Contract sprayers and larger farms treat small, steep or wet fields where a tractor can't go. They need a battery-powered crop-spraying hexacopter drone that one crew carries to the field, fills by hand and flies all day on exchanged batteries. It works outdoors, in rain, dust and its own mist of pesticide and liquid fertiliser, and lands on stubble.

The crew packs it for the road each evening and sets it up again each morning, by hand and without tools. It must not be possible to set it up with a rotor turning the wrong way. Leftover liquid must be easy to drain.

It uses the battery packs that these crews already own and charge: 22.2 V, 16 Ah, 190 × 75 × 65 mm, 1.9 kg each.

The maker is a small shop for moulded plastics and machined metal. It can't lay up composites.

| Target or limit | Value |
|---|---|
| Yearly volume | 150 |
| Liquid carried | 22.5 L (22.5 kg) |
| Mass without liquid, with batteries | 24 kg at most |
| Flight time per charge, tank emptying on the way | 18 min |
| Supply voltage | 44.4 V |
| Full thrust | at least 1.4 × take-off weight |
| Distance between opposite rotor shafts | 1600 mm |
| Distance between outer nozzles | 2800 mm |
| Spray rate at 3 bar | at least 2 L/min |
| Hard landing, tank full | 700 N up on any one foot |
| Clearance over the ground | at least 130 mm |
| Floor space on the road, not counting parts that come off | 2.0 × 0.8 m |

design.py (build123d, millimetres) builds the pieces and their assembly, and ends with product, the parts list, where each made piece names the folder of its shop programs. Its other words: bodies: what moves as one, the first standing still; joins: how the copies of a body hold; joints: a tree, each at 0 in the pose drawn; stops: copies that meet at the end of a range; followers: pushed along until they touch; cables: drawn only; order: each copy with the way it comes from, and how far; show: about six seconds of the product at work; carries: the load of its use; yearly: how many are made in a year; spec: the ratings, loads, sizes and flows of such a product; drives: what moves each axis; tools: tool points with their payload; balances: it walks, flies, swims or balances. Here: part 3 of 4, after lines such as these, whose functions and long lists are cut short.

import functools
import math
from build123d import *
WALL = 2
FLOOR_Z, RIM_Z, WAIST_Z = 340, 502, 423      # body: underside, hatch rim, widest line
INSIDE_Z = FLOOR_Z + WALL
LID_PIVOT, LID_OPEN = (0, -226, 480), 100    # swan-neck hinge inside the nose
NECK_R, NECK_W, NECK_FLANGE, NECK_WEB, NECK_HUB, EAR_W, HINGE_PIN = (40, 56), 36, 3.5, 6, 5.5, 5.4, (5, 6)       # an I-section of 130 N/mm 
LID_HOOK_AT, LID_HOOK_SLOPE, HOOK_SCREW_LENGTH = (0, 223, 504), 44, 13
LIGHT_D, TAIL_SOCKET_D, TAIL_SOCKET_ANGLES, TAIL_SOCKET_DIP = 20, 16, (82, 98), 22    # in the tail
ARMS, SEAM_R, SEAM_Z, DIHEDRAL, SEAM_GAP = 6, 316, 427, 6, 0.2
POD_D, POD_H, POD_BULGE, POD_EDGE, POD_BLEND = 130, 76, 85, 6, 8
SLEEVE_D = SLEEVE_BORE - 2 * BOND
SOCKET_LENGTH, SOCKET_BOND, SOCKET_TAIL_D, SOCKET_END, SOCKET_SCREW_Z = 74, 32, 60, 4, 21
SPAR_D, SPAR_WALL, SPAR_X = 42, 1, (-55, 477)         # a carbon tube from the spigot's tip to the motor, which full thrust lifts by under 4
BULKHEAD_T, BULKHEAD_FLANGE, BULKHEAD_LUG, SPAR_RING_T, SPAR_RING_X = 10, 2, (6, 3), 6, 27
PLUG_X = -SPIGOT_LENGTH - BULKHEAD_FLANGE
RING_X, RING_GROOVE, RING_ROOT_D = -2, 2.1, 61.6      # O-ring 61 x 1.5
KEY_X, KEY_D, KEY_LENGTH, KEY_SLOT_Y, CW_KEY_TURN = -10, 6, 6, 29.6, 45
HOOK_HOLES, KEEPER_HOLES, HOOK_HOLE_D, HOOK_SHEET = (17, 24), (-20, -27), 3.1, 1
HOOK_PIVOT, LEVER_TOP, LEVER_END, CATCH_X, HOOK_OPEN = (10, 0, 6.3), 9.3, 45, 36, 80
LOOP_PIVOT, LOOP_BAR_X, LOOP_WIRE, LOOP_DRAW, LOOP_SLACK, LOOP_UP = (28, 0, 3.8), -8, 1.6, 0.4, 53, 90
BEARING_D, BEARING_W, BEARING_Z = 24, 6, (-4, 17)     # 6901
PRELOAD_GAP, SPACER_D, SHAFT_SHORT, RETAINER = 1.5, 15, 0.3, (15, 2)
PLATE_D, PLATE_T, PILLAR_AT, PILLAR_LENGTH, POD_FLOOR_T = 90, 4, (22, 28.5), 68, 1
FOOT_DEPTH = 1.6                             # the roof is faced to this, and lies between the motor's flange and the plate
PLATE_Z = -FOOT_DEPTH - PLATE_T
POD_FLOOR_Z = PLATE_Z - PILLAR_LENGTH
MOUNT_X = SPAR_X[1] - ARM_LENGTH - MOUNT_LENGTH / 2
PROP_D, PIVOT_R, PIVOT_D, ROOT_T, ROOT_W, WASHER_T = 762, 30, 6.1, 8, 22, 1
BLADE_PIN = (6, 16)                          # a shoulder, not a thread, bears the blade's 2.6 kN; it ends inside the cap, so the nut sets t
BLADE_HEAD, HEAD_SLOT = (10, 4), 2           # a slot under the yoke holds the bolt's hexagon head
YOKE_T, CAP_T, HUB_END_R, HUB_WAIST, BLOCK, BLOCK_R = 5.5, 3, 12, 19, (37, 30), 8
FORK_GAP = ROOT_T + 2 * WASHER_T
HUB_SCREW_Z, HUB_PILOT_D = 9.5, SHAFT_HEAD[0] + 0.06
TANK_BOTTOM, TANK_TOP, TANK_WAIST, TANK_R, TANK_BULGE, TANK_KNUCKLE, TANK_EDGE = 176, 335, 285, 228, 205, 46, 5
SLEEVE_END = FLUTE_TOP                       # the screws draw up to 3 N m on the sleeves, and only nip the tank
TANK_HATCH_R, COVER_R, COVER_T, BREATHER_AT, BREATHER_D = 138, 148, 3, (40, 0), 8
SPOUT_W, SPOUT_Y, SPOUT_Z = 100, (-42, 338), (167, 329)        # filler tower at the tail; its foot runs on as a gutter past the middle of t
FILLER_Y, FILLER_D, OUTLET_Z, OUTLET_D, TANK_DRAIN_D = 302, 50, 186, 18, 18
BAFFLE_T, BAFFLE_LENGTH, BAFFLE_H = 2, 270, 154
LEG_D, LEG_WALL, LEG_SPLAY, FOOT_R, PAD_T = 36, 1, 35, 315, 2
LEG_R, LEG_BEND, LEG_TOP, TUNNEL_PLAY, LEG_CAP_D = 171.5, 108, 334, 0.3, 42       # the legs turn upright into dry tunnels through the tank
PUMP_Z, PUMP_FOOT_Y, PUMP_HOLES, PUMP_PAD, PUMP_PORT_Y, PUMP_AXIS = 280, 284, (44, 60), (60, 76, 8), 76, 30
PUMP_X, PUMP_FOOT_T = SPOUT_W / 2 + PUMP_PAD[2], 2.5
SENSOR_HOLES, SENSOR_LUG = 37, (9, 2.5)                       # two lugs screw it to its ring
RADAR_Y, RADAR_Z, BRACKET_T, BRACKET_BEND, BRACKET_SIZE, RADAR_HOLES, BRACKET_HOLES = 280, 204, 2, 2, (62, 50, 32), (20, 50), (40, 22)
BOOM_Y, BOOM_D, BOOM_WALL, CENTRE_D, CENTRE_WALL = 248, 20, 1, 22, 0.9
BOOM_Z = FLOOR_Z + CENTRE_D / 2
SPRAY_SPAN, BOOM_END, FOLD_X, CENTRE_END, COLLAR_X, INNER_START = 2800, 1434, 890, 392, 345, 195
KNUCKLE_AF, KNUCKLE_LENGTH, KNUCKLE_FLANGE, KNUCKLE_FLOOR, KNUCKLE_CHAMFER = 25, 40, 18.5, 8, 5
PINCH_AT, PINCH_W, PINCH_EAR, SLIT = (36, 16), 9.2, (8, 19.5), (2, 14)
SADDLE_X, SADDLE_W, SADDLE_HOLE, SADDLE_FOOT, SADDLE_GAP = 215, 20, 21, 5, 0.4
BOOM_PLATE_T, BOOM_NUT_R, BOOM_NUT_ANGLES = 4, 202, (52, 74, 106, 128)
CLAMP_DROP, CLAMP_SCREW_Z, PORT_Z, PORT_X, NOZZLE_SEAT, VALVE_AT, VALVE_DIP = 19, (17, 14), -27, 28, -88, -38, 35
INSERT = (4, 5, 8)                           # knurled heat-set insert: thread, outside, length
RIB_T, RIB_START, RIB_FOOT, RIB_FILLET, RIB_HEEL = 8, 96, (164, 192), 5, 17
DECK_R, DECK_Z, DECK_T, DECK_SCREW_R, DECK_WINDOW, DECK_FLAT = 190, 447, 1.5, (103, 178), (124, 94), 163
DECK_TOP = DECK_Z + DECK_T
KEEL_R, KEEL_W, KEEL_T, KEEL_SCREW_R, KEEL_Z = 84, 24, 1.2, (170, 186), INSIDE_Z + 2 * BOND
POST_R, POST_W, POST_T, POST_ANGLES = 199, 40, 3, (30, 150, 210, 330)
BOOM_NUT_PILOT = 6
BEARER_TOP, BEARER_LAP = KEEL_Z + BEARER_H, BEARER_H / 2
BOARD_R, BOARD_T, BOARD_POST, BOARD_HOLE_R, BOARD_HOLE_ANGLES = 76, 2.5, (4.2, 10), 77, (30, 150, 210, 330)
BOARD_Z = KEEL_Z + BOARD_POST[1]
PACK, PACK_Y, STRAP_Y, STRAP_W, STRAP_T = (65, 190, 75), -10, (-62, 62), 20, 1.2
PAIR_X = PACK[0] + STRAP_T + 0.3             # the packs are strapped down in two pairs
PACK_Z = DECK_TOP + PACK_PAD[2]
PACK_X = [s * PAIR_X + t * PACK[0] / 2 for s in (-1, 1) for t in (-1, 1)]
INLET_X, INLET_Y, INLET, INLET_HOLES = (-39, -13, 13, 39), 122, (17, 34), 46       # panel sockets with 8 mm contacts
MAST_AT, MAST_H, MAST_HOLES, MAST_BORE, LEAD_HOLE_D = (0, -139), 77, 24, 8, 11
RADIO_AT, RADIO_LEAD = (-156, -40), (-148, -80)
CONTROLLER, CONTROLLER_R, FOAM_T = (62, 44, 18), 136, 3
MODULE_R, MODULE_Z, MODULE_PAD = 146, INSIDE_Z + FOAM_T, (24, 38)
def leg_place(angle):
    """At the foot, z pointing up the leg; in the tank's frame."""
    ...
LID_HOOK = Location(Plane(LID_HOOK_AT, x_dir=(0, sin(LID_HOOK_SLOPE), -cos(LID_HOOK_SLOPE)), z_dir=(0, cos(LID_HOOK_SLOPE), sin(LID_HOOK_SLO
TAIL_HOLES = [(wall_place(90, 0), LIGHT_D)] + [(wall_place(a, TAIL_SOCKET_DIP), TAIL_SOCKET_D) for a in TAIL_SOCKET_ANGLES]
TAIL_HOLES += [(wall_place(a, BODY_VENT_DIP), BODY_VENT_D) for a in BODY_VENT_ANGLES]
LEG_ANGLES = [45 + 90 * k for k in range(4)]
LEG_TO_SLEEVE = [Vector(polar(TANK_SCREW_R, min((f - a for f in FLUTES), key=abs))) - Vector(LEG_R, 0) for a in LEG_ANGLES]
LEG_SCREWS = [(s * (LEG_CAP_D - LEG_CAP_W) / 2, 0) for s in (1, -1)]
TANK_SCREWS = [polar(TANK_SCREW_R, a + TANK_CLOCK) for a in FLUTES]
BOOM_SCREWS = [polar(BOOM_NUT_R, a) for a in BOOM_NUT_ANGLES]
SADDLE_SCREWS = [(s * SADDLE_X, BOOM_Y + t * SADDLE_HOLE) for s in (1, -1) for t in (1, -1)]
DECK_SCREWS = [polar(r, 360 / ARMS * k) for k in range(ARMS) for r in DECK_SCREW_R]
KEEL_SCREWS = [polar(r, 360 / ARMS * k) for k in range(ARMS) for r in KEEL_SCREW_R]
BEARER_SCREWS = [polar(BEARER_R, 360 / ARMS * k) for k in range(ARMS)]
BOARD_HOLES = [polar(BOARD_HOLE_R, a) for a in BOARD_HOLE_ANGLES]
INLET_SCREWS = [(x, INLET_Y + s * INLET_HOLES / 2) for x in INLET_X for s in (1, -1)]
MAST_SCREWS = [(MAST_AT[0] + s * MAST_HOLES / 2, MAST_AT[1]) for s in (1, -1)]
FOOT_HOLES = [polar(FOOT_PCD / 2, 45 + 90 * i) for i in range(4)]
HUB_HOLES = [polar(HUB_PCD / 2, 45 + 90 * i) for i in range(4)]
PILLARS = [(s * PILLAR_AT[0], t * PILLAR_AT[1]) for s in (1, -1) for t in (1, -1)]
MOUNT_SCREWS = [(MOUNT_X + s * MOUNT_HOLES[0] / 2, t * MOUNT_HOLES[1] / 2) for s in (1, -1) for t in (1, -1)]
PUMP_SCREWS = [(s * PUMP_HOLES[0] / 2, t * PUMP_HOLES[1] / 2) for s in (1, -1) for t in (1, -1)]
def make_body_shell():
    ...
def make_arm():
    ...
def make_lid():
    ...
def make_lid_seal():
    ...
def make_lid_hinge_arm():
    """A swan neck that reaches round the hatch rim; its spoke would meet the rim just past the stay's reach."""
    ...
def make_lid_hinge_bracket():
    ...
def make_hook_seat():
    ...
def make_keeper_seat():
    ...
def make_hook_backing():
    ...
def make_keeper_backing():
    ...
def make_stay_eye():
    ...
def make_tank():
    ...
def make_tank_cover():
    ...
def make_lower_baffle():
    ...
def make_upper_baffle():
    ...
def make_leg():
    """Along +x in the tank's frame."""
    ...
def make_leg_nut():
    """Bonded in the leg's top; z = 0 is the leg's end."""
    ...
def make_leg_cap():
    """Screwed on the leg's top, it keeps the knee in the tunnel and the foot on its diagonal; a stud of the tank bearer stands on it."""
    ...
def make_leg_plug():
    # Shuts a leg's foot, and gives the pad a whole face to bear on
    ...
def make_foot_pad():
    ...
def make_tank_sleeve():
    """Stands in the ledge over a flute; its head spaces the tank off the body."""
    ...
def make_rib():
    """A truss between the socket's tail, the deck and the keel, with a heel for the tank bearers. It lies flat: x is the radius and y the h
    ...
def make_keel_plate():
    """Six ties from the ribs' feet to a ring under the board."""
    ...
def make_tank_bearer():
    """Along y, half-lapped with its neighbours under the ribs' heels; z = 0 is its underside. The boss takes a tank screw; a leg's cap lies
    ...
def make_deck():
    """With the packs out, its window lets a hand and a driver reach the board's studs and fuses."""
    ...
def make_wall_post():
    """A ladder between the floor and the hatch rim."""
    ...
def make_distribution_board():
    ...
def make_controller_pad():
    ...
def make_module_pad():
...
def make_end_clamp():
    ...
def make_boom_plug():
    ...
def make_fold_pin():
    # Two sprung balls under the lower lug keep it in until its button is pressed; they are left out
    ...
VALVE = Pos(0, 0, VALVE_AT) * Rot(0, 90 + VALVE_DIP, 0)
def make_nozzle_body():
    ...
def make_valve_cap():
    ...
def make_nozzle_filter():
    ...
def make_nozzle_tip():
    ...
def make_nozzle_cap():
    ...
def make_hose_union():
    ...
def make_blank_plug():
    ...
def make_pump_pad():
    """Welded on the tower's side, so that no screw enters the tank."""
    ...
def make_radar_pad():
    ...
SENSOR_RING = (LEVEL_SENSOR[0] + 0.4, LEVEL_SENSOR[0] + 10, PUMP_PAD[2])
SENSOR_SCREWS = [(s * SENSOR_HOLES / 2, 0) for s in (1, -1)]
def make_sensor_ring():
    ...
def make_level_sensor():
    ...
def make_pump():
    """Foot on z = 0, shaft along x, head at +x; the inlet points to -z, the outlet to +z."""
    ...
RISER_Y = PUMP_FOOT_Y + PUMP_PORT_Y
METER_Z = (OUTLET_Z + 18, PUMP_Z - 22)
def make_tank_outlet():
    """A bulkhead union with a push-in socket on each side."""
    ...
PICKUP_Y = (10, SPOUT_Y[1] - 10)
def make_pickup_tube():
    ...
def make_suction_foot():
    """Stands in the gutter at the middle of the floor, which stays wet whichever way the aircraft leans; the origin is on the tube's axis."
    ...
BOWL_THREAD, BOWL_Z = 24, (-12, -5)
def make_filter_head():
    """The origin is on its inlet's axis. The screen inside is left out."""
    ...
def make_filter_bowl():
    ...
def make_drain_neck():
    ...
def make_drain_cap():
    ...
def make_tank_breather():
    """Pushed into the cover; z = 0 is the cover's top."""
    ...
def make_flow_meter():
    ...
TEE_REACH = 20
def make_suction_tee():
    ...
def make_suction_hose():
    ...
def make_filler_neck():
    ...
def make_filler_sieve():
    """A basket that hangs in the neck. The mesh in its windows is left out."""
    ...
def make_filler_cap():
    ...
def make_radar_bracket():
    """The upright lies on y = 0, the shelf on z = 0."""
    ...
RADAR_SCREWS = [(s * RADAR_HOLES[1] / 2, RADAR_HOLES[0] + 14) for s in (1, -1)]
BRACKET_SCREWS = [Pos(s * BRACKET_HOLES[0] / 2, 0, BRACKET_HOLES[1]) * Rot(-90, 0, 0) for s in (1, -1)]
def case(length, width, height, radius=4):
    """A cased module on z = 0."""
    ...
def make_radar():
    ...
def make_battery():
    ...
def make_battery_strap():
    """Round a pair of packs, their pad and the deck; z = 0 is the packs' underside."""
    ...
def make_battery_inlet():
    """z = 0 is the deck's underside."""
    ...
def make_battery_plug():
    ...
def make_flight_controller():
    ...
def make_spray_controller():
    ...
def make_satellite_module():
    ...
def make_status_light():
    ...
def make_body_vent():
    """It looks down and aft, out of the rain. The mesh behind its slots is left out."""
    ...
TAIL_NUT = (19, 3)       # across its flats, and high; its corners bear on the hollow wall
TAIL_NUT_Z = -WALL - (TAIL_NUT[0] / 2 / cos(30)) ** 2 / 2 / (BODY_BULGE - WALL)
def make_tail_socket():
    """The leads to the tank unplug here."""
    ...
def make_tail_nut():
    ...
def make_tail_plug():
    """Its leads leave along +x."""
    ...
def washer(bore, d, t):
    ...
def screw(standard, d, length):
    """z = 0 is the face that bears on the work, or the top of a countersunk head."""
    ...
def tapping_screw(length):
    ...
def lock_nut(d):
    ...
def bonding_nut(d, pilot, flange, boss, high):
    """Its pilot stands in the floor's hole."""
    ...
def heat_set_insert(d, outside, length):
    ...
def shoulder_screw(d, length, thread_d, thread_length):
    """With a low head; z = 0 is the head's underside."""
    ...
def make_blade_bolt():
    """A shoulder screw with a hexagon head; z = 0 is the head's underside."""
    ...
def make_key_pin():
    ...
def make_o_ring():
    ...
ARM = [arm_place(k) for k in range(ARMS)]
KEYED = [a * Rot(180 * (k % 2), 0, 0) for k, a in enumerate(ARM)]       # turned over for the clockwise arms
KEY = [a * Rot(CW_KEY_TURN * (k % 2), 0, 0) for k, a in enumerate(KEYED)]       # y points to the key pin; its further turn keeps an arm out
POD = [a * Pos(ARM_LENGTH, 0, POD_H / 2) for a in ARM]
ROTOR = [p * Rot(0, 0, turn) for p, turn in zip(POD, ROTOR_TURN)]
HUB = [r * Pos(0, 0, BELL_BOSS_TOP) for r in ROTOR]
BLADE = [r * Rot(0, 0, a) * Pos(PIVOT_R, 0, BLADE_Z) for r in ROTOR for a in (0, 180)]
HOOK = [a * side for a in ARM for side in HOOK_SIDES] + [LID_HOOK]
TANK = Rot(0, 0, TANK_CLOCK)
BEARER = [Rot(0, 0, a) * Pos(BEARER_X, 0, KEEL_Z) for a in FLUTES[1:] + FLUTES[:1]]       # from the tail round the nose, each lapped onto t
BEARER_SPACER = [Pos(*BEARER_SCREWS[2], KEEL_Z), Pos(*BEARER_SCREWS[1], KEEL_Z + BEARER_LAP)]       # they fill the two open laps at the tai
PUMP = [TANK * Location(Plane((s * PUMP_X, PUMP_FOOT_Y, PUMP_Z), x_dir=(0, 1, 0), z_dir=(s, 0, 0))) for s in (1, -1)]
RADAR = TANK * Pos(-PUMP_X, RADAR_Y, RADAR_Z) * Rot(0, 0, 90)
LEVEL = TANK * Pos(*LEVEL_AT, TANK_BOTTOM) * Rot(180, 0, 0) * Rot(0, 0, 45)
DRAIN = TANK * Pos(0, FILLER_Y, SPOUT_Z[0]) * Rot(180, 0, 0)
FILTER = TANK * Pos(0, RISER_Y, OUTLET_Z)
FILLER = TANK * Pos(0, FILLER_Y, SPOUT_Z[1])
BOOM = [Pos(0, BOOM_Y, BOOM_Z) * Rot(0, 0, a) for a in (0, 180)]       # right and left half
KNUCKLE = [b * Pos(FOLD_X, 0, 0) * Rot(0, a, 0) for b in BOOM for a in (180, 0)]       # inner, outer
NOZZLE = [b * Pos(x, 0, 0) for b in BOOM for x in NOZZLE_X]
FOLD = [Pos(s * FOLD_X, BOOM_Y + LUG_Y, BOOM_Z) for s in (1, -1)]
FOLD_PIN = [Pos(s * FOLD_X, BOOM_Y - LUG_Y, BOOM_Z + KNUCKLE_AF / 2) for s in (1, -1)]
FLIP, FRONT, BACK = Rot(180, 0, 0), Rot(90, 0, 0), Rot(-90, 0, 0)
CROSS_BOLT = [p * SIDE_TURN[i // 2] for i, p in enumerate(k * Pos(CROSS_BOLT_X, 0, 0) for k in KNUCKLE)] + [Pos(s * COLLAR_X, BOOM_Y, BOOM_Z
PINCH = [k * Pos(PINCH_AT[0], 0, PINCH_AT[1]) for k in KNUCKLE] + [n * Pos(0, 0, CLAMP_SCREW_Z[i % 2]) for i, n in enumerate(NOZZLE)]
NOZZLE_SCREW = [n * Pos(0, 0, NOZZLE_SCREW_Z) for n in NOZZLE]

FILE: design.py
UNION = [NOZZLE[i] * Pos(s * PORT_X, 0, PORT_Z) * Rot(0, s * 90, 0) for i, s in ((0, -1), (0, 1), (1, -1), (2, -1), (2, 1), (3, -1))]
BLANK = [NOZZLE[i] * Pos(PORT_X, 0, PORT_Z) * Rot(0, 90, 0) for i in (1, 3)]
HINGE = [Pos(LID_PIVOT) * Rot(0, s * 90, 0) * Pos(0, 0, NECK_W / 2) for s in (1, -1)]
LEG = [TANK * Rot(0, 0, a) for a in LEG_ANGLES]
LEG_HEAD = [p * Pos(LEG_R, 0, 0) * Rot(0, 0, math.degrees(math.atan2(v.Y, v.X))) for p, v in zip(LEG, LEG_TO_SLEEVE)]
FOOT = [TANK * leg_place(a) for a in LEG_ANGLES]
TAIL_SOCKET, BODY_VENT = ([place for place, _ in holes] for holes in (TAIL_HOLES[1:3], TAIL_HOLES[3:]))
TAIL_PLUG = [p * Rot(0, 0, a) for p, a in zip(TAIL_SOCKET, (-90, 90))]

if __name__ == "__main__":
    arm, plug, receptacle, key_pin, o_ring = make_arm(), make_arm_plug(), make_arm_receptacle(), make_key_pin(), make_o_ring()
    ccw_socket, cw_socket, ccw_spigot, cw_spigot = make_ccw_socket(), make_cw_socket(), make_ccw_spigot(), make_cw_spigot()
    hook_base, hook_lever, hook_loop, hook_keeper, hook_screw, mast_screw = make_hook_base(), make_hook_lever(), make_hook_loop(), make_hook_keeper(), tapping_screw(HOOK_SCREW_LENGTH), tapping_screw(9.5)
    spar, bulkhead, spar_ring, spar_plug, mount = make_spar(), make_spar_bulkhead(), make_spar_ring(), make_spar_plug(), make_motor_mount()
    motor_plate, pod_floor, pillar, esc = make_motor_plate(), make_pod_floor(), make_pod_pillar(), make_speed_controller()
    base, stator, magnets, bell, shaft, retainer = make_motor_base(), make_motor_stator(), make_magnet_ring(), make_motor_bell(), make_motor_shaft(), make_shaft_retainer()

    inner_ring, outer_ring, spacer, preload = make_bearing_inner_ring(), make_bearing_outer_ring(), make_bearing_spacer(), make_preload_spring()
    hub, hub_cap, ccw, cw, nylon, blade_bolt = make_hub(), make_hub_cap(), make_ccw_blade(), make_cw_blade(), washer(6.2, 18, WASHER_T), make_blade_bolt()
    rib, post, inlet, battery, battery_plug, battery_pad, strap = make_rib(), make_wall_post(), make_battery_inlet(), make_battery(), make_battery_plug(), make_battery_pad(), make_battery_strap()
    bearer, lap_spacer = make_tank_bearer(), washer(4.3, 10, BEARER_LAP)
    boom_nut, board_post, tank_washer = bonding_nut(4, BOOM_NUT_PILOT, 16, 7, 6), washer(3, *BOARD_POST), washer(6.4, 18, 1.6)
    vent, tail_socket, tail_nut, tail_plug = make_body_vent(), make_tail_socket(), make_tail_nut(), make_tail_plug()
    leg, leg_plug, leg_nut, leg_cap, pad, sleeve = make_leg(), make_leg_plug(), make_leg_nut(), make_leg_cap(), make_foot_pad(), make_tank_sleeve()
    pump_pad, pump, suction, controller_pad, module_pad = make_pump_pad(), make_pump(), make_suction_hose(), make_controller_pad(), make_module_pad()
    inner_tube, outer_tube, collar, knuckle, saddle, fold_pin, boom_plug = make_boom_inner_tube(), make_boom_outer_tube(), make_boom_collar(), make_boom_knuckle(), make_boom_saddle(), make_fold_pin(), make_boom_plug()
    clamp, end_clamp, nozzle, valve, mesh, tip, cap = make_nozzle_clamp(), make_end_clamp(), make_nozzle_body(), make_valve_cap(), make_nozzle_filter(), make_nozzle_tip(), make_nozzle_cap()
    pump_washer, union, blank, insert, hinge_screw = washer(4.3, 9, 0.8), make_hose_union(), make_blank_plug(), heat_set_insert(*INSERT), shoulder_screw(*HINGE_PIN, 4, 7)
    assembly = Compound(children=[
        Pos() * make_body_shell(),  # Body shell-1
        *[Rot(0, 0, 360 / ARMS * k) * Pos(0, RIB_T / 2, 0) * FRONT * rib for k in range(ARMS)],  # Rib
        Pos(0, 0, KEEL_Z) * make_keel_plate(),  # Keel plate-1
        *[Pos(*p, KEEL_Z) * FLIP * screw("ISO7380", 4, 8) for p in KEEL_SCREWS],  # Keel screw with thread lock
        *[Rot(0, 0, a + 90) * Pos(0, -POST_R, INSIDE_Z) * FRONT * post for a in POST_ANGLES],  # Wall post
        *[p * bearer for p in BEARER],  # Tank bearer
        *[p * lap_spacer for p in BEARER_SPACER],  # Bearer spacer
        *[Pos(*p, KEEL_Z) * FLIP * screw("ISO7380", 4, 20) for p in BEARER_SCREWS],  # Bearer screw with thread lock
        *[Pos(*p, INSIDE_Z) * boom_nut for p in BOOM_SCREWS],  # Boom nut
        Pos(0, 0, DECK_Z) * make_deck(),  # Deck-1
        *[Pos(*p, DECK_TOP) * screw("ISO7380", 4, 8) for p in DECK_SCREWS],  # Deck screw with thread lock
        *[Pos(*p, KEEL_Z) * board_post for p in BOARD_HOLES],  # Board post
        Pos(0, 0, BOARD_Z) * make_distribution_board(),  # Distribution board-1
        *[Pos(*p, BOARD_Z + BOARD_T) * screw("ISO7380", 3, 8) for p in BOARD_HOLES],  # Board screw with thread lock
        *[Rot(0, 0, a) * Pos(0, -r, INSIDE_Z) * controller_pad for a, r in ((0, CONTROLLER_R), (120, MODULE_R))],  # Controller pad
        *[place * module_pad for place in (Rot(0, 0, 210) * Pos(MODULE_R, 0, INSIDE_Z), Pos(*RADIO_AT, DECK_TOP))],  # Module pad
        Pos(0, -CONTROLLER_R, MODULE_Z) * make_flight_controller(),  # Flight controller-1
        Rot(0, 0, 30) * Pos(MODULE_R, 0, MODULE_Z) * make_spray_controller(),  # Spray controller-1
        Rot(0, 0, 210) * Pos(MODULE_R, 0, MODULE_Z) * case(28, 42, 14),  # Power module-1
        Pos(*RADIO_AT, DECK_TOP + FOAM_T) * case(28, 50, 14),  # Radio receiver-1
        Pos(*RADIO_LEAD, DECK_Z) * make_deck_grommet(),  # Deck grommet-1
        Pos(*MAST_AT, DECK_TOP) * make_satellite_mast(),  # Satellite mast-1
        *[Pos(*p, DECK_Z) * FLIP * mast_screw for p in MAST_SCREWS],  # Mast screw
        Pos(*MAST_AT, DECK_TOP + MAST_H) * make_satellite_module(),  # Satellite module-1
        TAIL_HOLES[0][0] * make_status_light(),  # Status light-1
        *[p * tail_socket for p in TAIL_SOCKET],  # Tail socket
        *[p * Pos(0, 0, TAIL_NUT_Z) * tail_nut for p in TAIL_SOCKET],  # Tail nut
        *[p * tail_plug for p in TAIL_PLUG],  # Tail plug
        *[p * vent for p in BODY_VENT],  # Body vent
        *[Pos(x, INLET_Y, DECK_Z) * inlet for x in INLET_X],  # Battery inlet
        *[Pos(*p, DECK_TOP) * screw("ISO7380", 3, 6) for p in INLET_SCREWS],  # Inlet screw with thread lock
        *[Pos(s * PAIR_X, y, DECK_TOP) * battery_pad for s in (-1, 1) for y in STRAP_Y],  # Battery pad
        *[Pos(x, PACK_Y, PACK_Z) * battery for x in PACK_X],  # Battery
        *[Pos(x, INLET_Y, DECK_TOP) * battery_plug for x in INLET_X],  # Battery plug
        *[Pos(s * PAIR_X, y, PACK_Z) * strap for s in (-1, 1) for y in STRAP_Y],  # Battery strap
        Pos(0, 0, RIM_Z) * make_lid_seal(),  # Lid seal-1
        Pos() * make_lid(),  # Lid-1
        Pos() * make_lid_hinge_arm(),  # Lid hinge arm-1
        Pos() * make_lid_hinge_bracket(),  # Lid hinge bracket-1
        *[h * insert for h in HINGE],  # Lid hinge insert
        *[h * Pos(0, 0, HINGE_PIN[1]) * hinge_screw for h in HINGE],  # Lid hinge screw with thread lock
        Pos() * make_stay_eye(),  # Stay eye-1
        Pos() * make_hook_backing(),  # Hook backing-1
        Pos() * make_keeper_backing(),  # Keeper backing-1
        Pos() * make_hook_seat(),  # Hook seat-1
        Pos() * make_keeper_seat(),  # Keeper seat-1
        *[LID_HOOK * Pos(x, 0, HOOK_SHEET) * hook_screw for x in HOOK_HOLES + KEEPER_HOLES],  # Lid hook screw
        *[a * ccw_socket for a in KEYED[0::2]],  # CCW socket
        *[a * cw_socket for a in KEYED[1::2]],  # CW socket
        *[a * Pos(KEY_X, SLEEVE_D / 2 - 0.1, 0) * FRONT * key_pin for a in KEY],  # Key pin
        *[a * Pos(SOCKET_FLOOR, 0, 0) * receptacle for a in KEYED],  # Arm receptacle
        *[a * Pos(SOCKET_FLOOR, 0, s * SOCKET_SCREW_Z) * Rot(0, 90, 0) * screw("ISO4762", 5, 16) for a in ARM for s in (1, -1)],  # Socket screw with thread lock
        *[a * arm for a in ARM[:4]],  # White arm
        *[a * arm for a in ARM[4:]],  # Red arm
        ARM[0] * make_bumper(),  # Bumper-1
        *[a * ccw_spigot for a in KEYED[0::2]],  # CCW spigot
        *[a * cw_spigot for a in KEYED[1::2]],  # CW spigot
        *[a * Pos(RING_X - RING_GROOVE / 2, 0, 0) * Rot(0, 90, 0) * o_ring for a in ARM],  # Spigot seal
        *[a * Pos(PLUG_X, 0, 0) * plug for a in KEYED],  # Arm plug
        *[a * Pos(PLUG_X, 0, 0) * bulkhead for a in KEYED],  # Spar bulkhead
        *[a * Pos(SPAR_RING_X, 0, 0) * Rot(0, 90, 0) * spar_ring for a in ARM],  # Spar ring
        *[a * Pos(SPAR_X[0], 0, 0) * spar for a in ARM],  # Spar
        *[a * Pos(SPAR_X[1], 0, 0) * spar_plug for a in ARM],  # Spar plug
        *[h * hook_base for h in HOOK],  # Hook base
        *[h * hook_lever for h in HOOK],  # Hook lever
        *[h * hook_loop for h in HOOK],  # Hook loop
        *[h * hook_keeper for h in HOOK],  # Hook keeper
        *[h * Pos(x, 0, HOOK_SHEET) * screw("ISO7380", 3, 8) for h in HOOK[:-1] for x in HOOK_HOLES],  # Hook screw with thread lock
        *[h * Pos(x, 0, HOOK_SHEET) * screw("ISO7380", 3, 8) for h in HOOK[:-1] for x in KEEPER_HOLES],  # Keeper screw with thread lock
        *[p * Pos(0, 0, PLATE_Z) * motor_plate for p in POD],  # Motor plate
        *[p * Pos(MOUNT_X, 0, -POD_H / 2) * mount for p in POD],  # Motor mount
        *[p * Pos(*h, -FOOT_DEPTH) * screw("ISO10642", 4, 12) for p in POD for h in MOUNT_SCREWS],  # Mount screw with thread lock
        *[p * Pos(*h, PLATE_Z) * FLIP * screw("ISO4762", 4, 10) for p in POD for h in FOOT_HOLES],  # Motor screw with thread lock
        *[p * Pos(*h, PLATE_Z) * pillar for p in POD for h in PILLARS],  # Pod pillar
        *[p * Pos(0, 0, POD_FLOOR_Z - POD_FLOOR_T) * pod_floor for p in POD],  # Pod floor
        *[p * Pos(*h, POD_FLOOR_Z - POD_FLOOR_T) * FLIP * screw("ISO7380", 3, 8) for p in POD for h in PILLARS],  # Pod screw with thread lock
        *[p * Pos(0, 0, POD_FLOOR_Z) * esc for p in POD],  # Speed controller
        *[p * base for p in POD],  # Motor base
        *[p * stator for p in POD],  # Motor stator
        *[p * Pos(0, 0, z) * outer_ring for p in POD for z in BEARING_Z],  # Bearing outer ring
        *[r * Pos(0, 0, z) * inner_ring for r in ROTOR for z in BEARING_Z],  # Bearing inner ring
        *[r * Pos(0, 0, SHOULDERS[0]) * spacer for r in ROTOR],  # Bearing spacer
        *[p * Pos(0, 0, SHOULDERS[1]) * preload for p in POD],  # Preload spring
        *[r * magnets for r in ROTOR],  # Motor magnet ring
        *[r * bell for r in ROTOR],  # Motor bell
        *[r * shaft for r in ROTOR],  # Motor shaft
        *[r * Pos(0, 0, BEARING_Z[0]) * FLIP * retainer for r in ROTOR],  # Shaft retainer
        *[r * Pos(0, 0, BEARING_Z[0] - RETAINER[1]) * FLIP * screw("ISO7380", 5, 12) for r in ROTOR],  # Shaft screw with thread lock
        *[h * hub for h in HUB],  # Propeller hub
        *[h * Pos(0, 0, YOKE_T + FORK_GAP) * hub_cap for h in HUB],  # Hub cap
        *[h * Pos(*p, HUB_SCREW_Z) * screw("ISO4762", 3, 16) for h in HUB for p in HUB_HOLES],  # Hub screw with thread lock
        *[b * ccw for i, b in enumerate(BLADE) if i // 2 % 2 == 0],  # CCW blade
        *[b * cw for i, b in enumerate(BLADE) if i // 2 % 2 == 1],  # CW blade
        *[b * Pos(0, 0, z) * nylon for b in BLADE for z in (-FORK_GAP / 2, ROOT_T / 2)],  # Blade washer
        *[b * Pos(0, 0, HEAD_SLOT - FORK_GAP / 2 - YOKE_T) * FLIP * blade_bolt for b in BLADE],  # Blade bolt
        *[b * Pos(0, 0, FORK_GAP / 2 + CAP_T) * lock_nut(5) for b in BLADE],  # Blade nut
        TANK * make_tank(),  # Tank-1
        TANK * Pos(0, 0, TANK_TOP) * make_tank_cover(),  # Tank cover-1
        TANK * Pos(*BREATHER_AT, TANK_TOP + COVER_T) * make_tank_breather(),  # Tank breather-1
        TANK * Rot(0, 0, 45) * Pos(0, BAFFLE_T / 2, TANK_TOP - BAFFLE_H) * FRONT * make_lower_baffle(),  # Lower baffle-1
        TANK * Rot(0, 0, 135) * Pos(0, BAFFLE_T / 2, TANK_TOP - BAFFLE_H) * FRONT * make_upper_baffle(),  # Upper baffle-1
        *[p * leg for p in LEG],  # Leg
        *[p * Pos(0, 0, LEG_TOP) * leg_nut for p in LEG_HEAD],  # Leg nut
        *[p * Pos(0, 0, TANK_TOP) * leg_cap for p in LEG_HEAD],  # Leg cap
        *[p * Pos(*h, FLOOR_Z) * screw("ISO10642", 4, 12) for p in LEG_HEAD for h in LEG_SCREWS],  # Leg screw with thread lock
        *[p * leg_plug for p in FOOT],  # Leg plug
        *[p * Rot(0, LEG_SPLAY, 0) * Pos(0, 0, -PAD_T) * pad for p in FOOT],  # Foot pad
        *[Pos(*p, TANK_TOP) * sleeve for p in TANK_SCREWS],  # Tank sleeve
        *[Pos(*p, SLEEVE_END) * FLIP * tank_washer for p in TANK_SCREWS],  # Tank washer
        *[Pos(*p, SLEEVE_END - 1.6) * FLIP * screw("ISO4762", 6, 30) for p in TANK_SCREWS],  # Tank screw with thread lock
        FILLER * make_filler_neck(),  # Filler neck-1
        FILLER * make_filler_sieve(),  # Filler sieve-1
        FILLER * make_filler_cap(),  # Filler cap-1
        DRAIN * make_drain_neck(),  # Drain neck-1
        DRAIN * make_drain_cap(),  # Drain cap-1
        TANK * Pos(0, 0, OUTLET_Z) * make_suction_foot(),  # Suction foot-1
        TANK * Pos(0, PICKUP_Y[0], OUTLET_Z) * BACK * make_pickup_tube(),  # Pick-up tube-1
        TANK * Pos(0, SPOUT_Y[1], OUTLET_Z) * BACK * make_tank_outlet(),  # Tank outlet-1
        FILTER * make_filter_head(),  # Filter head-1
        FILTER * make_filter_bowl(),  # Filter bowl-1
        TANK * Pos(0, RISER_Y, METER_Z[0]) * make_flow_meter(),  # Flow meter-1
        TANK * Pos(0, RISER_Y, PUMP_Z) * make_suction_tee(),  # Suction tee-1
        *[TANK * Pos(0, RISER_Y, PUMP_Z) * Rot(0, s * 90, 0) * Pos(0, 0, TEE_REACH - 10) * suction for s in (1, -1)],  # Suction hose
        *[p * Pos(0, 0, -PUMP_PAD[2]) * pump_pad for p in PUMP],  # Pump pad
        *[p * Pos(*h, 0) * insert for p in PUMP for h in PUMP_SCREWS],  # Pump insert
        *[p * pump for p in PUMP],  # Pump
        *[p * Pos(*h, PUMP_FOOT_T) * pump_washer for p in PUMP for h in PUMP_SCREWS],  # Pump washer
        *[p * Pos(*h, PUMP_FOOT_T + 0.8) * screw("ISO7380", 4, 10) for p in PUMP for h in PUMP_SCREWS],  # Pump screw with thread lock
        RADAR * Pos(0, 0, BRACKET_HOLES[1]) * FRONT * make_radar_pad(),  # Radar pad-1
        *[RADAR * p * insert for p in BRACKET_SCREWS],  # Radar insert
        RADAR * make_radar_bracket(),  # Radar bracket-1
        *[RADAR * p * Pos(0, 0, BRACKET_T) * screw("ISO7380", 4, 8) for p in BRACKET_SCREWS],  # Bracket screw with thread lock
        RADAR * make_radar(),  # Height radar-1
        *[RADAR * Pos(*p, BRACKET_T) * screw("ISO7380", 3, 6) for p in RADAR_SCREWS],  # Radar screw with thread lock
        LEVEL * make_sensor_ring(),  # Sensor ring-1
        LEVEL * make_level_sensor(),  # Level sensor-1
        *[LEVEL * Pos(*p, SENSOR_RING[2] + SENSOR_LUG[1]) * mast_screw for p in SENSOR_SCREWS],  # Sensor screw
        Pos(0, 0, FLOOR_Z - BOOM_PLATE_T) * make_boom_plate(),  # Boom plate-1
        *[Pos(*p, FLOOR_Z - BOOM_PLATE_T) * FLIP * screw("ISO10642", 4, 12) for p in BOOM_SCREWS],  # Boom plate screw with thread lock
        *[Pos(s * SADDLE_X, BOOM_Y, BOOM_Z) * saddle for s in (1, -1)],  # Boom saddle
        *[Pos(*p, FLOOR_Z + SADDLE_GAP + SADDLE_FOOT) * screw("ISO4762", 4, 10) for p in SADDLE_SCREWS],  # Saddle screw with thread lock
        BOOM[0] * Pos(-CENTRE_END, 0, 0) * make_boom_centre_tube(),  # Boom centre tube-1
        *[b * Pos(COLLAR_X, 0, 0) * collar for b in BOOM],  # Boom collar
        *[b * Pos(INNER_START, 0, 0) * inner_tube for b in BOOM],  # Boom inner tube
        *[b * Pos(FOLD_X + KNUCKLE_FLOOR, 0, 0) * outer_tube for b in BOOM],  # Boom outer tube
        *[b * Pos(BOOM_END, 0, 0) * boom_plug for b in BOOM],  # Boom plug
        *[k * knuckle for k in KNUCKLE],  # Boom knuckle
        *[p * FRONT * Pos(0, 0, KNUCKLE_AF / 2) * screw("ISO7380", 4, 35) for p in CROSS_BOLT],  # Cross bolt
        *[p * BACK * Pos(0, 0, KNUCKLE_AF / 2) * lock_nut(4) for p in CROSS_BOLT],  # Cross nut
        *[p * FRONT * Pos(0, 0, PINCH_W / 2) * screw("ISO4762", 3, 14) for p in PINCH],  # Pinch screw
        *[p * BACK * Pos(0, 0, PINCH_W / 2) * lock_nut(3) for p in PINCH],  # Pinch nut
        *[p * Pos(0, 0, KNUCKLE_AF / 2) * screw("ISO4762", 5, 35) for p in FOLD],  # Fold bolt
        *[p * FLIP * Pos(0, 0, KNUCKLE_AF / 2) * lock_nut(5) for p in FOLD],  # Fold nut
        *[p * fold_pin for p in FOLD_PIN],  # Fold pin
        *[n * clamp for n in NOZZLE[0::2]],  # Nozzle clamp
        *[n * end_clamp for n in NOZZLE[1::2]],  # End clamp
        *[p * FRONT * Pos(0, 0, PINCH_W / 2) * screw("ISO4762", 3, 14) for p in NOZZLE_SCREW],  # Nozzle screw
        *[p * BACK * Pos(0, 0, PINCH_W / 2) * lock_nut(3) for p in NOZZLE_SCREW],  # Nozzle nut
        *[n * nozzle for n in NOZZLE],  # Nozzle body
        *[n * VALVE * valve for n in NOZZLE],  # Nozzle valve
        *[n * Pos(0, 0, NOZZLE_SEAT) * mesh for n in NOZZLE],  # Nozzle filter
        *[n * Pos(0, 0, NOZZLE_SEAT) * tip for n in NOZZLE],  # Nozzle tip
        *[n * Pos(0, 0, NOZZLE_SEAT) * cap for n in NOZZLE],  # Nozzle cap
        *[u * union for u in UNION],  # Hose union
        *[b * blank for b in BLANK],  # Blank plug
    ])


# ---------------------------------------------------------------- product
def one(name, i=0):
    return f"{name}-{i + 1}"


def some(name, count, group=0):
    """The copies of one group, where each group has count of them."""
    return [one(name, count * group + i) for i in range(count)]


def at(place, x=0, y=0, z=0):
    return [round(v, 3) for v in (place * Pos(x, y, z)).position]


def way(place, x=0, y=0, z=0):
    return [round(v, 5) for v in (place * Pos(x, y, z)).position - place.position]


def made(folder, material, finish):
    return {"folder": folder, "material": material, "finish": finish}


def bought(name, finish, grams, material=None, *threads):
    piece = {"bought": name, "finish": finish, "grams": grams}
    if material:
        piece["material"] = material
    if threads:
        piece["threads"] = list(threads)
    return piece


def thread(male, d, pitch, start, end):
    return {"male": male, "d": d, "pitch": pitch, "from": list(start), "to": list(end)}


def standard(name, finish="stainless steel"):
    return {"bought": name, "finish": finish}


ALU, HARD_ALU, BLACK, WHITE, CARBON, NATURAL = "aluminium 6061-T6", "aluminium 7075-T6", "black anodised aluminium", "#eef1f1 paint", "#26282a plastic", "#dfe5e3 plastic"
HOOK_UNIT, MOTOR_UNIT = "over-centre toggle hook with spring loop and safety catch, stainless", "frameless outrunner motor 80 x 20, 24 slots 28 poles, 100 rpm/V, 50 V, 31 A rated, 60 A peak, sensorless"
FILTER_UNIT, TAIL_UNIT = "suction filter 12 mm with screw bowl and 50 mesh screen", "sealed panel socket M16 with nut, 12 poles 60 V 4 A"
NOZZLE_UNIT = "spray nozzle with diaphragm check and bleed valve"
PIECES = {
    "Body shell": made("body_shell", "PA6", WHITE) | {"inside": CARBON},
    "White arm": made("arm", "PA6", WHITE), "Red arm": made("arm", "PA6", "#c8200f paint"),
    "Lid": made("lid", "ASA", WHITE), "Lid seal": made("lid_seal", "foam", "light grey foam"),
    "Lid hinge arm": made("lid_hinge_arm", "PA12", CARBON), "Lid hinge bracket": made("lid_hinge_bracket", "PA12", CARBON),
    "Hook seat": made("hook_seat", "PA12", "white plastic"), "Keeper seat": made("keeper_seat", "PA12", "white plastic"),
    "Hook backing": made("hook_backing", "PA12", "white plastic"), "Keeper backing": made("keeper_backing", "PA12", "white plastic"),
    "Stay eye": made("stay_eye", "PA12", "white plastic"), "Leg plug": made("leg_plug", "PA12", "white plastic"),
    "Rib": made("rib", ALU, BLACK), "Keel plate": made("keel_plate", HARD_ALU, BLACK), "Deck": made("deck", HARD_ALU, BLACK), "Wall post": made("wall_post", "PA6", CARBON),
    "Distribution board": made("distribution_board", "FR4", "green"), "Controller pad": made("controller_pad", "foam", "grey foam"),
    "Module pad": made("module_pad", "foam", "grey foam"), "Battery pad": made("battery_pad", "rubber EPDM", "black rubber"), "Satellite mast": made("satellite_mast", "PA12", CARBON),
    "CCW socket": made("ccw_socket", ALU, BLACK), "CW socket": made("cw_socket", ALU, BLACK),
    "CCW spigot": made("ccw_spigot", ALU, BLACK), "CW spigot": made("cw_spigot", ALU, BLACK), "Spar bulkhead": made("spar_bulkhead", "PA6", CARBON), "Spar ring": made("spar_ring", "PA6", CARBON),
    "Motor mount": made("motor_mount", ALU, BLACK), "Bearing spacer": made("bearing_spacer", HARD_ALU, "aluminium"),
    "Motor plate": made("motor_plate", ALU, BLACK), "Pod floor": made("pod_floor", ALU, BLACK),
    "Motor base": made("motor_base", ALU, BLACK), "Motor bell": made("motor_bell", ALU, BLACK),
    "Motor shaft": made("motor_shaft", "stainless steel 303", "stainless steel"),
    "Propeller hub": made("propeller_hub", ALU, "aluminium"), "Hub cap": made("hub_cap", ALU, "aluminium"),
    "Tank": made("tank", "HDPE", NATURAL), "Tank cover": made("tank_cover", "HDPE", NATURAL),
    "Lower baffle": made("lower_baffle", "HDPE", NATURAL), "Upper baffle": made("upper_baffle", "HDPE", NATURAL),
    "Pump pad": made("pump_pad", "HDPE", NATURAL), "Radar pad": made("radar_pad", "HDPE", NATURAL), "Sensor ring": made("sensor_ring", "HDPE", NATURAL),
    "Leg": made("leg", ALU, "#dfe5e3 paint"), "Foot pad": made("foot_pad", "rubber EPDM", "grey rubber"), "Tank sleeve": made("tank_sleeve", ALU, "aluminium"),
    "Leg nut": made("leg_nut", ALU, "aluminium"), "Leg cap": made("leg_cap", ALU, "aluminium"), "Tank bearer": made("tank_bearer", HARD_ALU, BLACK),
    "Radar bracket": made("radar_bracket", "aluminium 5052-H32", BLACK),
    "Boom plate": made("boom_plate", HARD_ALU, BLACK), "Boom saddle": made("boom_saddle", ALU, BLACK), "Boom collar": made("boom_collar", ALU, BLACK),
    "Boom centre tube": made("boom_centre_tube", HARD_ALU, "#1f2226 paint"), "Boom inner tube": made("boom_inner_tube", HARD_ALU, "#353b43 paint"),
    "Boom outer tube": made("boom_outer_tube", HARD_ALU, "#353b43 paint"), "Boom knuckle": made("boom_knuckle", ALU, BLACK),
    "Nozzle clamp": made("nozzle_clamp", "PA12", CARBON), "End clamp": made("end_clamp", "PA12", CARBON),

    "Spar": bought("roll-wrapped carbon tube 42 x 40, half 0 and half 45 degree plies, 532 long", CARBON, 105, "carbon fibre"),
    "Spar plug": bought("rubber lead-through plug 40 for three leads", "black rubber", 7, "rubber EPDM"),
    "Motor stator": bought(MOTOR_UNIT, "copper", 330), "Motor magnet ring": bought(MOTOR_UNIT, "black paint", 135),
    "Preload spring": bought("wave washer for a 24 mm bearing seat, 0.3 thick", "stainless steel", 0.3, "stainless spring steel 301") | {"flexible": True},
    "Shaft retainer": bought("heavy washer DIN 7349 M5, 15 x 2", "stainless steel", 2.4, "stainless steel 304"),
    "Bearing outer ring": standard("BEARING 6901"), "Bearing inner ring": standard("BEARING 6901"),
    "CCW blade": bought("folding carbon propeller blade 30 x 10.5 inch, anticlockwise", "#1b1c1e plastic", 58, "carbon fibre"),
    "CW blade": bought("folding carbon propeller blade 30 x 10.5 inch, clockwise", "#1b1c1e plastic", 58, "carbon fibre"),
    "Speed controller": bought("potted brushless speed controller 12S 50 V 80 A", BLACK, 100),
    "Pod pillar": bought("hexagon spacer M3 x 68, male and female", "aluminium", 4, ALU, thread(True, 3, 0.5, (0, 0, 0), (0, 0, 5)), thread(False, 3, 0.5, (0, 0, -PILLAR_LENGTH), (0, 0, 8 - PILLAR_LENGTH))),
    "Arm plug": bought("keyed blind-mate plug, 2 x 90 A and 3 signal pins", "#d9a514 plastic", 20, "PA6"),
    "Arm receptacle": bought("keyed blind-mate receptacle with floating contacts, 2 x 90 A and 3 signal pins", "#d9a514 plastic", 22, "PA6"),
    "Hook base": bought(HOOK_UNIT, "stainless steel", 3, "stainless spring steel 301"),
    "Hook lever": bought(HOOK_UNIT, "stainless steel", 5, "stainless steel 304"),
    "Hook loop": bought(HOOK_UNIT, "stainless steel", 2, "stainless spring steel 301") | {"flexible": True},
    "Hook keeper": bought("keeper for a toggle hook, stainless", "stainless steel", 2, "stainless steel 304"),
    "Bumper": bought("stick-on rubber bumper 10 x 6", "black rubber", 1, "rubber EPDM"),
    "Battery": bought("lithium polymer battery 6S 22.2 V 16 Ah 15 C with protection board and thermistor", "#2f3b4a plastic", 1900),
    "Battery plug": bought("keyed anti-spark battery plug 150 A, 8 mm contacts", "#d9a514 plastic", 26, "PA6"),
    "Battery inlet": bought("keyed battery panel socket 150 A, 8 mm contacts", "#d9a514 plastic", 26, "PA6", *[thread(False, 3, 0.5, (0, s * INLET_HOLES / 2, 0), (0, s * INLET_HOLES / 2, -5)) for s in (1, -1)]),
    "Battery strap": bought("webbing strap 20 mm with cam buckle", "black fabric", 16, "fabric") | {"flexible": True},
    "Flight controller": bought("flight controller with inertial sensors and barometer, 9 V 5 W", "aluminium", 75),
    "Spray controller": bought("spray control unit 50 V, two pump ports, radar, flow and level inputs", BLACK, 110),
    "Power module": bought("power module 50 V to 9 V 2 A", BLACK, 30), "Radio receiver": bought("radio receiver 2.4 GHz 5 V", "dark grey plastic", 20),
    "Satellite module": bought("satellite and compass module, CAN", "dark grey plastic", 45),
    "Status light": bought("status light module 5 V with micro USB port", "clear", 12, "PC"),
    "Tail socket": bought(TAIL_UNIT, CARBON, 7, "PA6", *[thread(True, TAIL_SOCKET_D, 1, (0, 0, a), (0, 0, b)) for a, b in ((-1, -11), (2, 10))]),
    "Tail nut": bought("panel nut M16 x 1", CARBON, 0.5, "PA6", thread(False, TAIL_SOCKET_D, 1, (0, 0, 0), (0, 0, -TAIL_NUT[1]))),
    "Tail plug": bought("sealed keyed angled cable plug M16, 12 poles 60 V 4 A", CARBON, 9, "PA6", thread(False, TAIL_SOCKET_D, 1, (0, 0, 3), (0, 0, 10))),
    "Deck grommet": bought("rubber grommet for an 11 mm hole in 1.5 mm sheet", "black rubber", 0.5, "rubber EPDM"),
    "Body vent": bought("screened air vent 20", "white plastic", 2, "ABS"),
    "Bearer spacer": bought("round spacer 10 x 4.3 x 7, anodised", "aluminium", 1.2, ALU),
    "Boom nut": bought("bonding nut M4 with pilot", "stainless steel", 3, "stainless steel 316", thread(False, 4, 0.7, (0, 0, 0.2 - WALL), (0, 0, 6))),
    "Tank breather": bought("push-in membrane vent 8", "white plastic", 0.5, "PP"),
    "Filler neck": bought("spin-weld filler neck 50", NATURAL, 14, "HDPE", thread(True, FILLER_D, 3, (0, 0, 4), (0, 0, 20))),
    "Filler sieve": bought("filler basket 42, 30 mesh", "white plastic", 6, "PP"),
    "Filler cap": bought("vented filler cap 50 with liner", CARBON, 20, "PP", thread(False, FILLER_D, 3, (0, 0, 6), (0, 0, 20))),
    "Drain neck": bought("spin-weld drain neck M20", NATURAL, 3, "HDPE", thread(True, 20, 2, (0, 0, 3), (0, 0, 13))),
    "Drain cap": bought("drain cap M20 with liner", CARBON, 4, "PP", thread(False, 20, 2, (0, 0, 5), (0, 0, 13))),
    "Suction foot": bought("push-in suction foot 12 mm", CARBON, 5, "PP"), "Pick-up tube": bought("polyethylene tube 12 x 9", "white plastic", 15, "HDPE"),
    "Tank outlet": bought("spin-weld bulkhead union 12 mm push-in", NATURAL, 6, "HDPE"),
    "Filter head": bought(FILTER_UNIT, CARBON, 16, "PP", thread(False, BOWL_THREAD, 1.5, *[(0, 0, z) for z in BOWL_Z])),
    "Filter bowl": bought(FILTER_UNIT, "clear", 9, "PP", thread(True, BOWL_THREAD, 1.5, *[(0, 0, z) for z in BOWL_Z])),
    "Flow meter": bought("turbine flow meter 5 V, 12 mm stems", CARBON, 40, "PA6"),
    "Suction tee": bought("push-in tee 12 mm", CARBON, 18, "PA6"), "Suction hose": bought("polyurethane hose 12 x 8", "clear", 3, "TPU"),
    "Pump": bought("brushless diaphragm pump 48 V 40 W, 1.5 L/min at 3 bar", CARBON, 330),
    "Height radar": bought("height radar 24 GHz 12 V, sealed", "dark grey plastic", 70, None, *[thread(False, 3, 0.5, (*p, 0), (*p, -6)) for p in RADAR_SCREWS]),
    "Level sensor": bought("contactless level sensor 5 V with two lugs", CARBON, 12),
    "Boom plug": bought("ribbed tube end plug 20", "black plastic", 3, "LDPE"), "Fold pin": bought("ball-lock pin 5 x 25", "blackened steel", 7, "stainless steel 304"),
    "Nozzle body": bought(NOZZLE_UNIT, CARBON, 26, "acetal (POM)", thread(True, 16, 1.5, (0, 0, NOZZLE_SEAT + 10), (0, 0, NOZZLE_SEAT)),
                          thread(True, 20, 1.5, at(VALVE, z=27), at(VALVE, z=38)), *[thread(False, 10, 1, (s * PORT_X, 0, PORT_Z), (s * (PORT_X - 9), 0, PORT_Z)) for s in (1, -1)]),
    "Nozzle valve": bought(NOZZLE_UNIT, CARBON, 13, "acetal (POM)", thread(False, 20, 1.5, (0, 0, 28), (0, 0, 38))),
    "Nozzle filter": bought("nozzle strainer, 50 mesh", "#2a4fa8 plastic", 1, "PP"),
    "Nozzle tip": bought("flat fan tip 110-015", "#12a06a plastic", 2, "acetal (POM)"),
    "Nozzle cap": bought("nozzle cap M16", "#12a06a plastic", 6, "acetal (POM)", thread(False, 16, 1.5, (0, 0, 9), (0, 0, -4))),
    "Hose union": bought("push-in union M10 x 1 for 8 mm hose", "brass", 22, "brass CW617N", thread(True, 10, 1, (0, 0, 0), (0, 0, -8))),
    "Blank plug": bought("blanking plug M10 x 1", "#c3cbc6 plastic", 5, "acetal (POM)", thread(True, 10, 1, (0, 0, 0), (0, 0, -8))),
    "Key pin": standard("ISO2338 6x6"), "Spigot seal": standard("ORING 61x1.5", "black rubber") | {"material": "rubber EPDM"},
    "Board post": standard("STANDOFF M3x10"), **dict.fromkeys(("Lid hinge insert", "Pump insert", "Radar insert"), standard("INSERT M4x8", "brass")),
    "Blade washer": bought("nylon shim washer 6.2 x 18 x 1", "black plastic", 0.3, "PA6"), "Tank washer": bought("large washer ISO 7093 M6, 18 x 1.6", "stainless steel", 2.8, "stainless steel 316"),
    "Lid hook screw": standard("TAPPING 2.9x13"), "Mast screw": standard("TAPPING 2.9x9.5"), "Sensor screw": standard("TAPPING 2.9x9.5"),
    **{name: standard("ISO7380 M3x8") for name in ("Board screw with thread lock", "Hook screw with thread lock", "Keeper screw with thread lock")},
    **{name: standard("ISO7380 M4x8") for name in ("Deck screw with thread lock", "Keel screw with thread lock", "Bracket screw with thread lock")},
    "Pod screw with thread lock": standard("ISO7380 M3x8", "blackened steel"), "Radar screw with thread lock": standard("ISO7380 M3x6"), "Inlet screw with thread lock": standard("ISO7380 M3x6"),
    "Socket screw with thread lock": standard("ISO4762 M5x16"), "Mount screw with thread lock": standard("ISO10642 M4x12"), "Leg screw with thread lock": standard("ISO10642 M4x12"),
    "Lid hinge screw with thread lock": bought("low-head shoulder screw 5 x 6, M4", "stainless steel", 2.6, "stainless steel 304", thread(True, 4, 0.7, (0, 0, -HINGE_PIN[1]), (0, 0, -HINGE_PIN[1] - 7))),
    "Blade bolt": bought("hexagon-head shoulder screw 6 x 16, M5, class 12.9, zinc flake coated", "zinc steel", 7, "alloy steel 42CrMo4", thread(True, 5, 0.8, (0, 0, -BLADE_PIN[1]), (0, 0, -BLADE_PIN[1] - 8))),
    "Motor screw with thread lock": standard("ISO4762 M4x10"), "Shaft screw with thread lock": standard("ISO7380 M5x12"), "Hub screw with thread lock": standard("ISO4762 M3x16"),
    "Blade nut": standard("ISO7040 M5"), "Tank screw with thread lock": standard("ISO4762 M6x30", "blackened steel"), "Bearer screw with thread lock": standard("ISO7380 M4x20"),
    "Pump screw with thread lock": standard("ISO7380 M4x10"), "Pump washer": standard("ISO7089 M4"), "Boom plate screw with thread lock": standard("ISO10642 M4x12"), "Saddle screw with thread lock": standard("ISO4762 M4x10"),
    "Cross bolt": standard("ISO7380 M4x35"), "Cross nut": standard("ISO10511 M4"), "Pinch screw": standard("ISO4762 M3x14", "blackened steel"), "Pinch nut": standard("ISO10511 M3", "blackened steel"),
    "Nozzle screw": standard("ISO4762 M3x14", "blackened steel"), "Nozzle nut": standard("ISO10511 M3", "blackened steel"),
    "Fold bolt": standard("ISO4762 M5x35", "blackened steel"), "Fold nut": standard("ISO7040 M5", "blackened steel"),
}

SHELL, TANK_1 = "Body shell-1", "Tank-1"
ARM_SHELL = some("White arm", 4) + some("Red arm", 2)
BLADE_COPY = [one(("CCW blade", "CW blade")[i // 2 % 2], i // 4 * 2 + i % 2) for i in range(2 * ARMS)]
SOCKET_COPY = [one(("CCW socket", "CW socket")[k % 2], k // 2) for k in range(ARMS)]
SPIGOT_COPY = [one(("CCW spigot", "CW spigot")[k % 2], k // 2) for k in range(ARMS)]
SIDES, LAST_HOOK = ("right", "left"), 2 * ARMS
NOZZLE_PARTS = ("Nozzle body", "Nozzle valve", "Nozzle filter", "Nozzle tip", "Nozzle cap")
ZENITH, NADIR = [0, 0, 1], [0, 0, -1]


def put(copies, direction, travel):
    return {"put": [copies] if isinstance(copies, str) else copies, "from": direction, "travel": travel}


def bring(copy, *moves):
    return {"put": [copy], "path": [list(m) for m in moves]}


def first(copy):
    return {"put": [copy]}


def group(name, *steps):
    return {"group": name, "steps": list(steps)}


def hook_steps(i):
    """A hook goes on with its loop behind the keeper's lip."""
    return {"put": [one(name, i) for name in ("Hook base", "Hook lever", "Hook loop")], "path": [way(HOOK[i], x=-3), way(HOOK[i], z=20)]}


def hook_joints(i, name, on):
    """The lever swings on the base, and the loop on the lever, where it stays as a finger or the keeper puts it."""
    lever, loop, base = (one(n, i) for n in ("Hook lever", "Hook loop", "Hook base"))
    bodies.update({f"{name} hook": [lever], f"{name} loop": [loop]})
    followers.append({"joint": f"{name} loop", "between": [loop, one("Hook keeper", i)], "pushed": True})
    return [{"name": f"{name} hook", "type": "hinge", "on": on, "moves": f"{name} hook", "at": at(HOOK[i], *HOOK_PIVOT), "axis": way(HOOK[i], y=-1), "range": [0, HOOK_OPEN], "holds_by": [lever, base]},
            {"name": f"{name} loop", "type": "hinge", "on": f"{name} hook", "moves": f"{name} loop", "at": at(HOOK[i], *LOOP_PIVOT), "axis": way(HOOK[i], y=1), "range": [0, LOOP_UP]}]


def unhooked(*names):
    return {f"{name} {part}": value for name in names for part, value in (("hook", HOOK_OPEN), ("loop", LOOP_UP))}


def bolted(bolt, nut, place, length):
    return [put(bolt, way(place, y=-1), length), put(nut, way(place, y=1), 10)]


bodies = {"frame": [SHELL], "lid": ["Lid-1", "Lid hinge arm-1", "Keeper seat-1", "Keeper backing-1", "Stay eye-1", one("Hook keeper", LAST_HOOK), *some("Lid hook screw", 2, 1),
                                    *some("Lid hinge insert", 2), *some("Lid hinge screw with thread lock", 2)],
          "filler cap": ["Filler cap-1"]}
followers = []
joints = [
    *hook_joints(LAST_HOOK, "lid", "frame"),
    {"name": "lid", "type": "hinge", "on": "frame", "moves": "lid", "at": list(LID_PIVOT), "axis": [1, 0, 0], "range": [0, LID_OPEN], "after": unhooked("lid"),
     "holds_by": "hand"},       # by hand on the way; wide open it leans past centre on its stay
    {"name": "filler cap", "type": "screw", "on": "frame", "moves": "filler cap", "at": at(FILLER), "axis": ZENITH, "pitch": 3, "range": [0, 1800], "comes_out": True}]
stops = [{"joint": "lid", "at": LID_OPEN, "between": ["Lid hinge arm-1", SHELL]}]       # the stay cord comes taut first; the spoke on the rim only backs it up
drives = []
pads, modules = some("Controller pad", 2) + some("Module pad", 2), [one(n) for n in ("Flight controller", "Spray controller", "Power module", "Radio receiver")]
glued = [(c, SHELL) for c in some("Wall post", 4) + some("Boom nut", 4) + SOCKET_COPY + some("Body vent", 2) + pads[:3]
         + [one(n) for n in ("Keel plate", "Status light", "Lid seal", "Lid hinge bracket", "Hook seat", "Hook backing")]]
glued += [*zip(modules, pads), *[(c, "Deck-1") for c in pads[3:] + some("Battery pad", 4)], ("Satellite module-1", "Satellite mast-1"), *[(one(n), "Lid-1") for n in ("Lid hinge arm", "Keeper seat", "Keeper backing", "Stay eye")],
          ("Bumper-1", ARM_SHELL[0])]
glued += [(one("Leg plug", i), one(name, i)) for i in range(4) for name in ("Leg", "Foot pad")] + list(zip(some("Leg nut", 4), some("Leg", 4)))
# Polyethylene to polyethylene: the necks and the outlet are spin-welded, the rest welded with hot gas and rod
welded = [(c, TANK_1) for c in some("Pump pad", 2) + [one(n) for n in ("Tank cover", "Filler neck", "Drain neck", "Tank outlet", "Radar pad", "Sensor ring")]]
welded += [(one(n), "Tank cover-1") for n in ("Lower baffle", "Upper baffle")]
pressed = [(c, "Lid hinge arm-1") for c in some("Lid hinge insert", 2)]       # inserts here and in the pads are melted in and hold by their knurls
pressed += [(c, one("Pump pad", s)) for s in range(2) for c in some("Pump insert", 4, s)] + [(c, "Radar pad-1") for c in some("Radar insert", 2)]
pressed += [(c, "Keel plate-1") for c in some("Board post", 4)] + [("Tank breather-1", "Tank cover-1")]
pressed += list(zip(some("Battery plug", 4), some("Battery inlet", 4)))       # plugged in by hand and held by their sprung contacts
# Push-in fittings: a toothed collet holds each stem and an O-ring seals it
SUCTION_LINE = [one(n) for n in ("Suction foot", "Pick-up tube", "Tank outlet", "Filter head", "Flow meter", "Suction tee")]
pressed += list(zip(SUCTION_LINE, SUCTION_LINE[1:])) + [(one("Suction hose", i), c) for i in range(2) for c in ("Suction tee-1", one("Pump", i))]
clamped = [(c, "Boom centre tube-1") for c in some("Boom saddle", 2)]
tied = [(s, c) for pair in range(2) for s in some("Battery strap", 2, pair) for c in some("Battery", 2, pair)]
glued += [(s, "Deck-1") for s in some("Battery strap", 4)]       # stuck to its underside, so that they stay when the packs are out
socket_steps, arm_steps, boom_steps = [], [], []
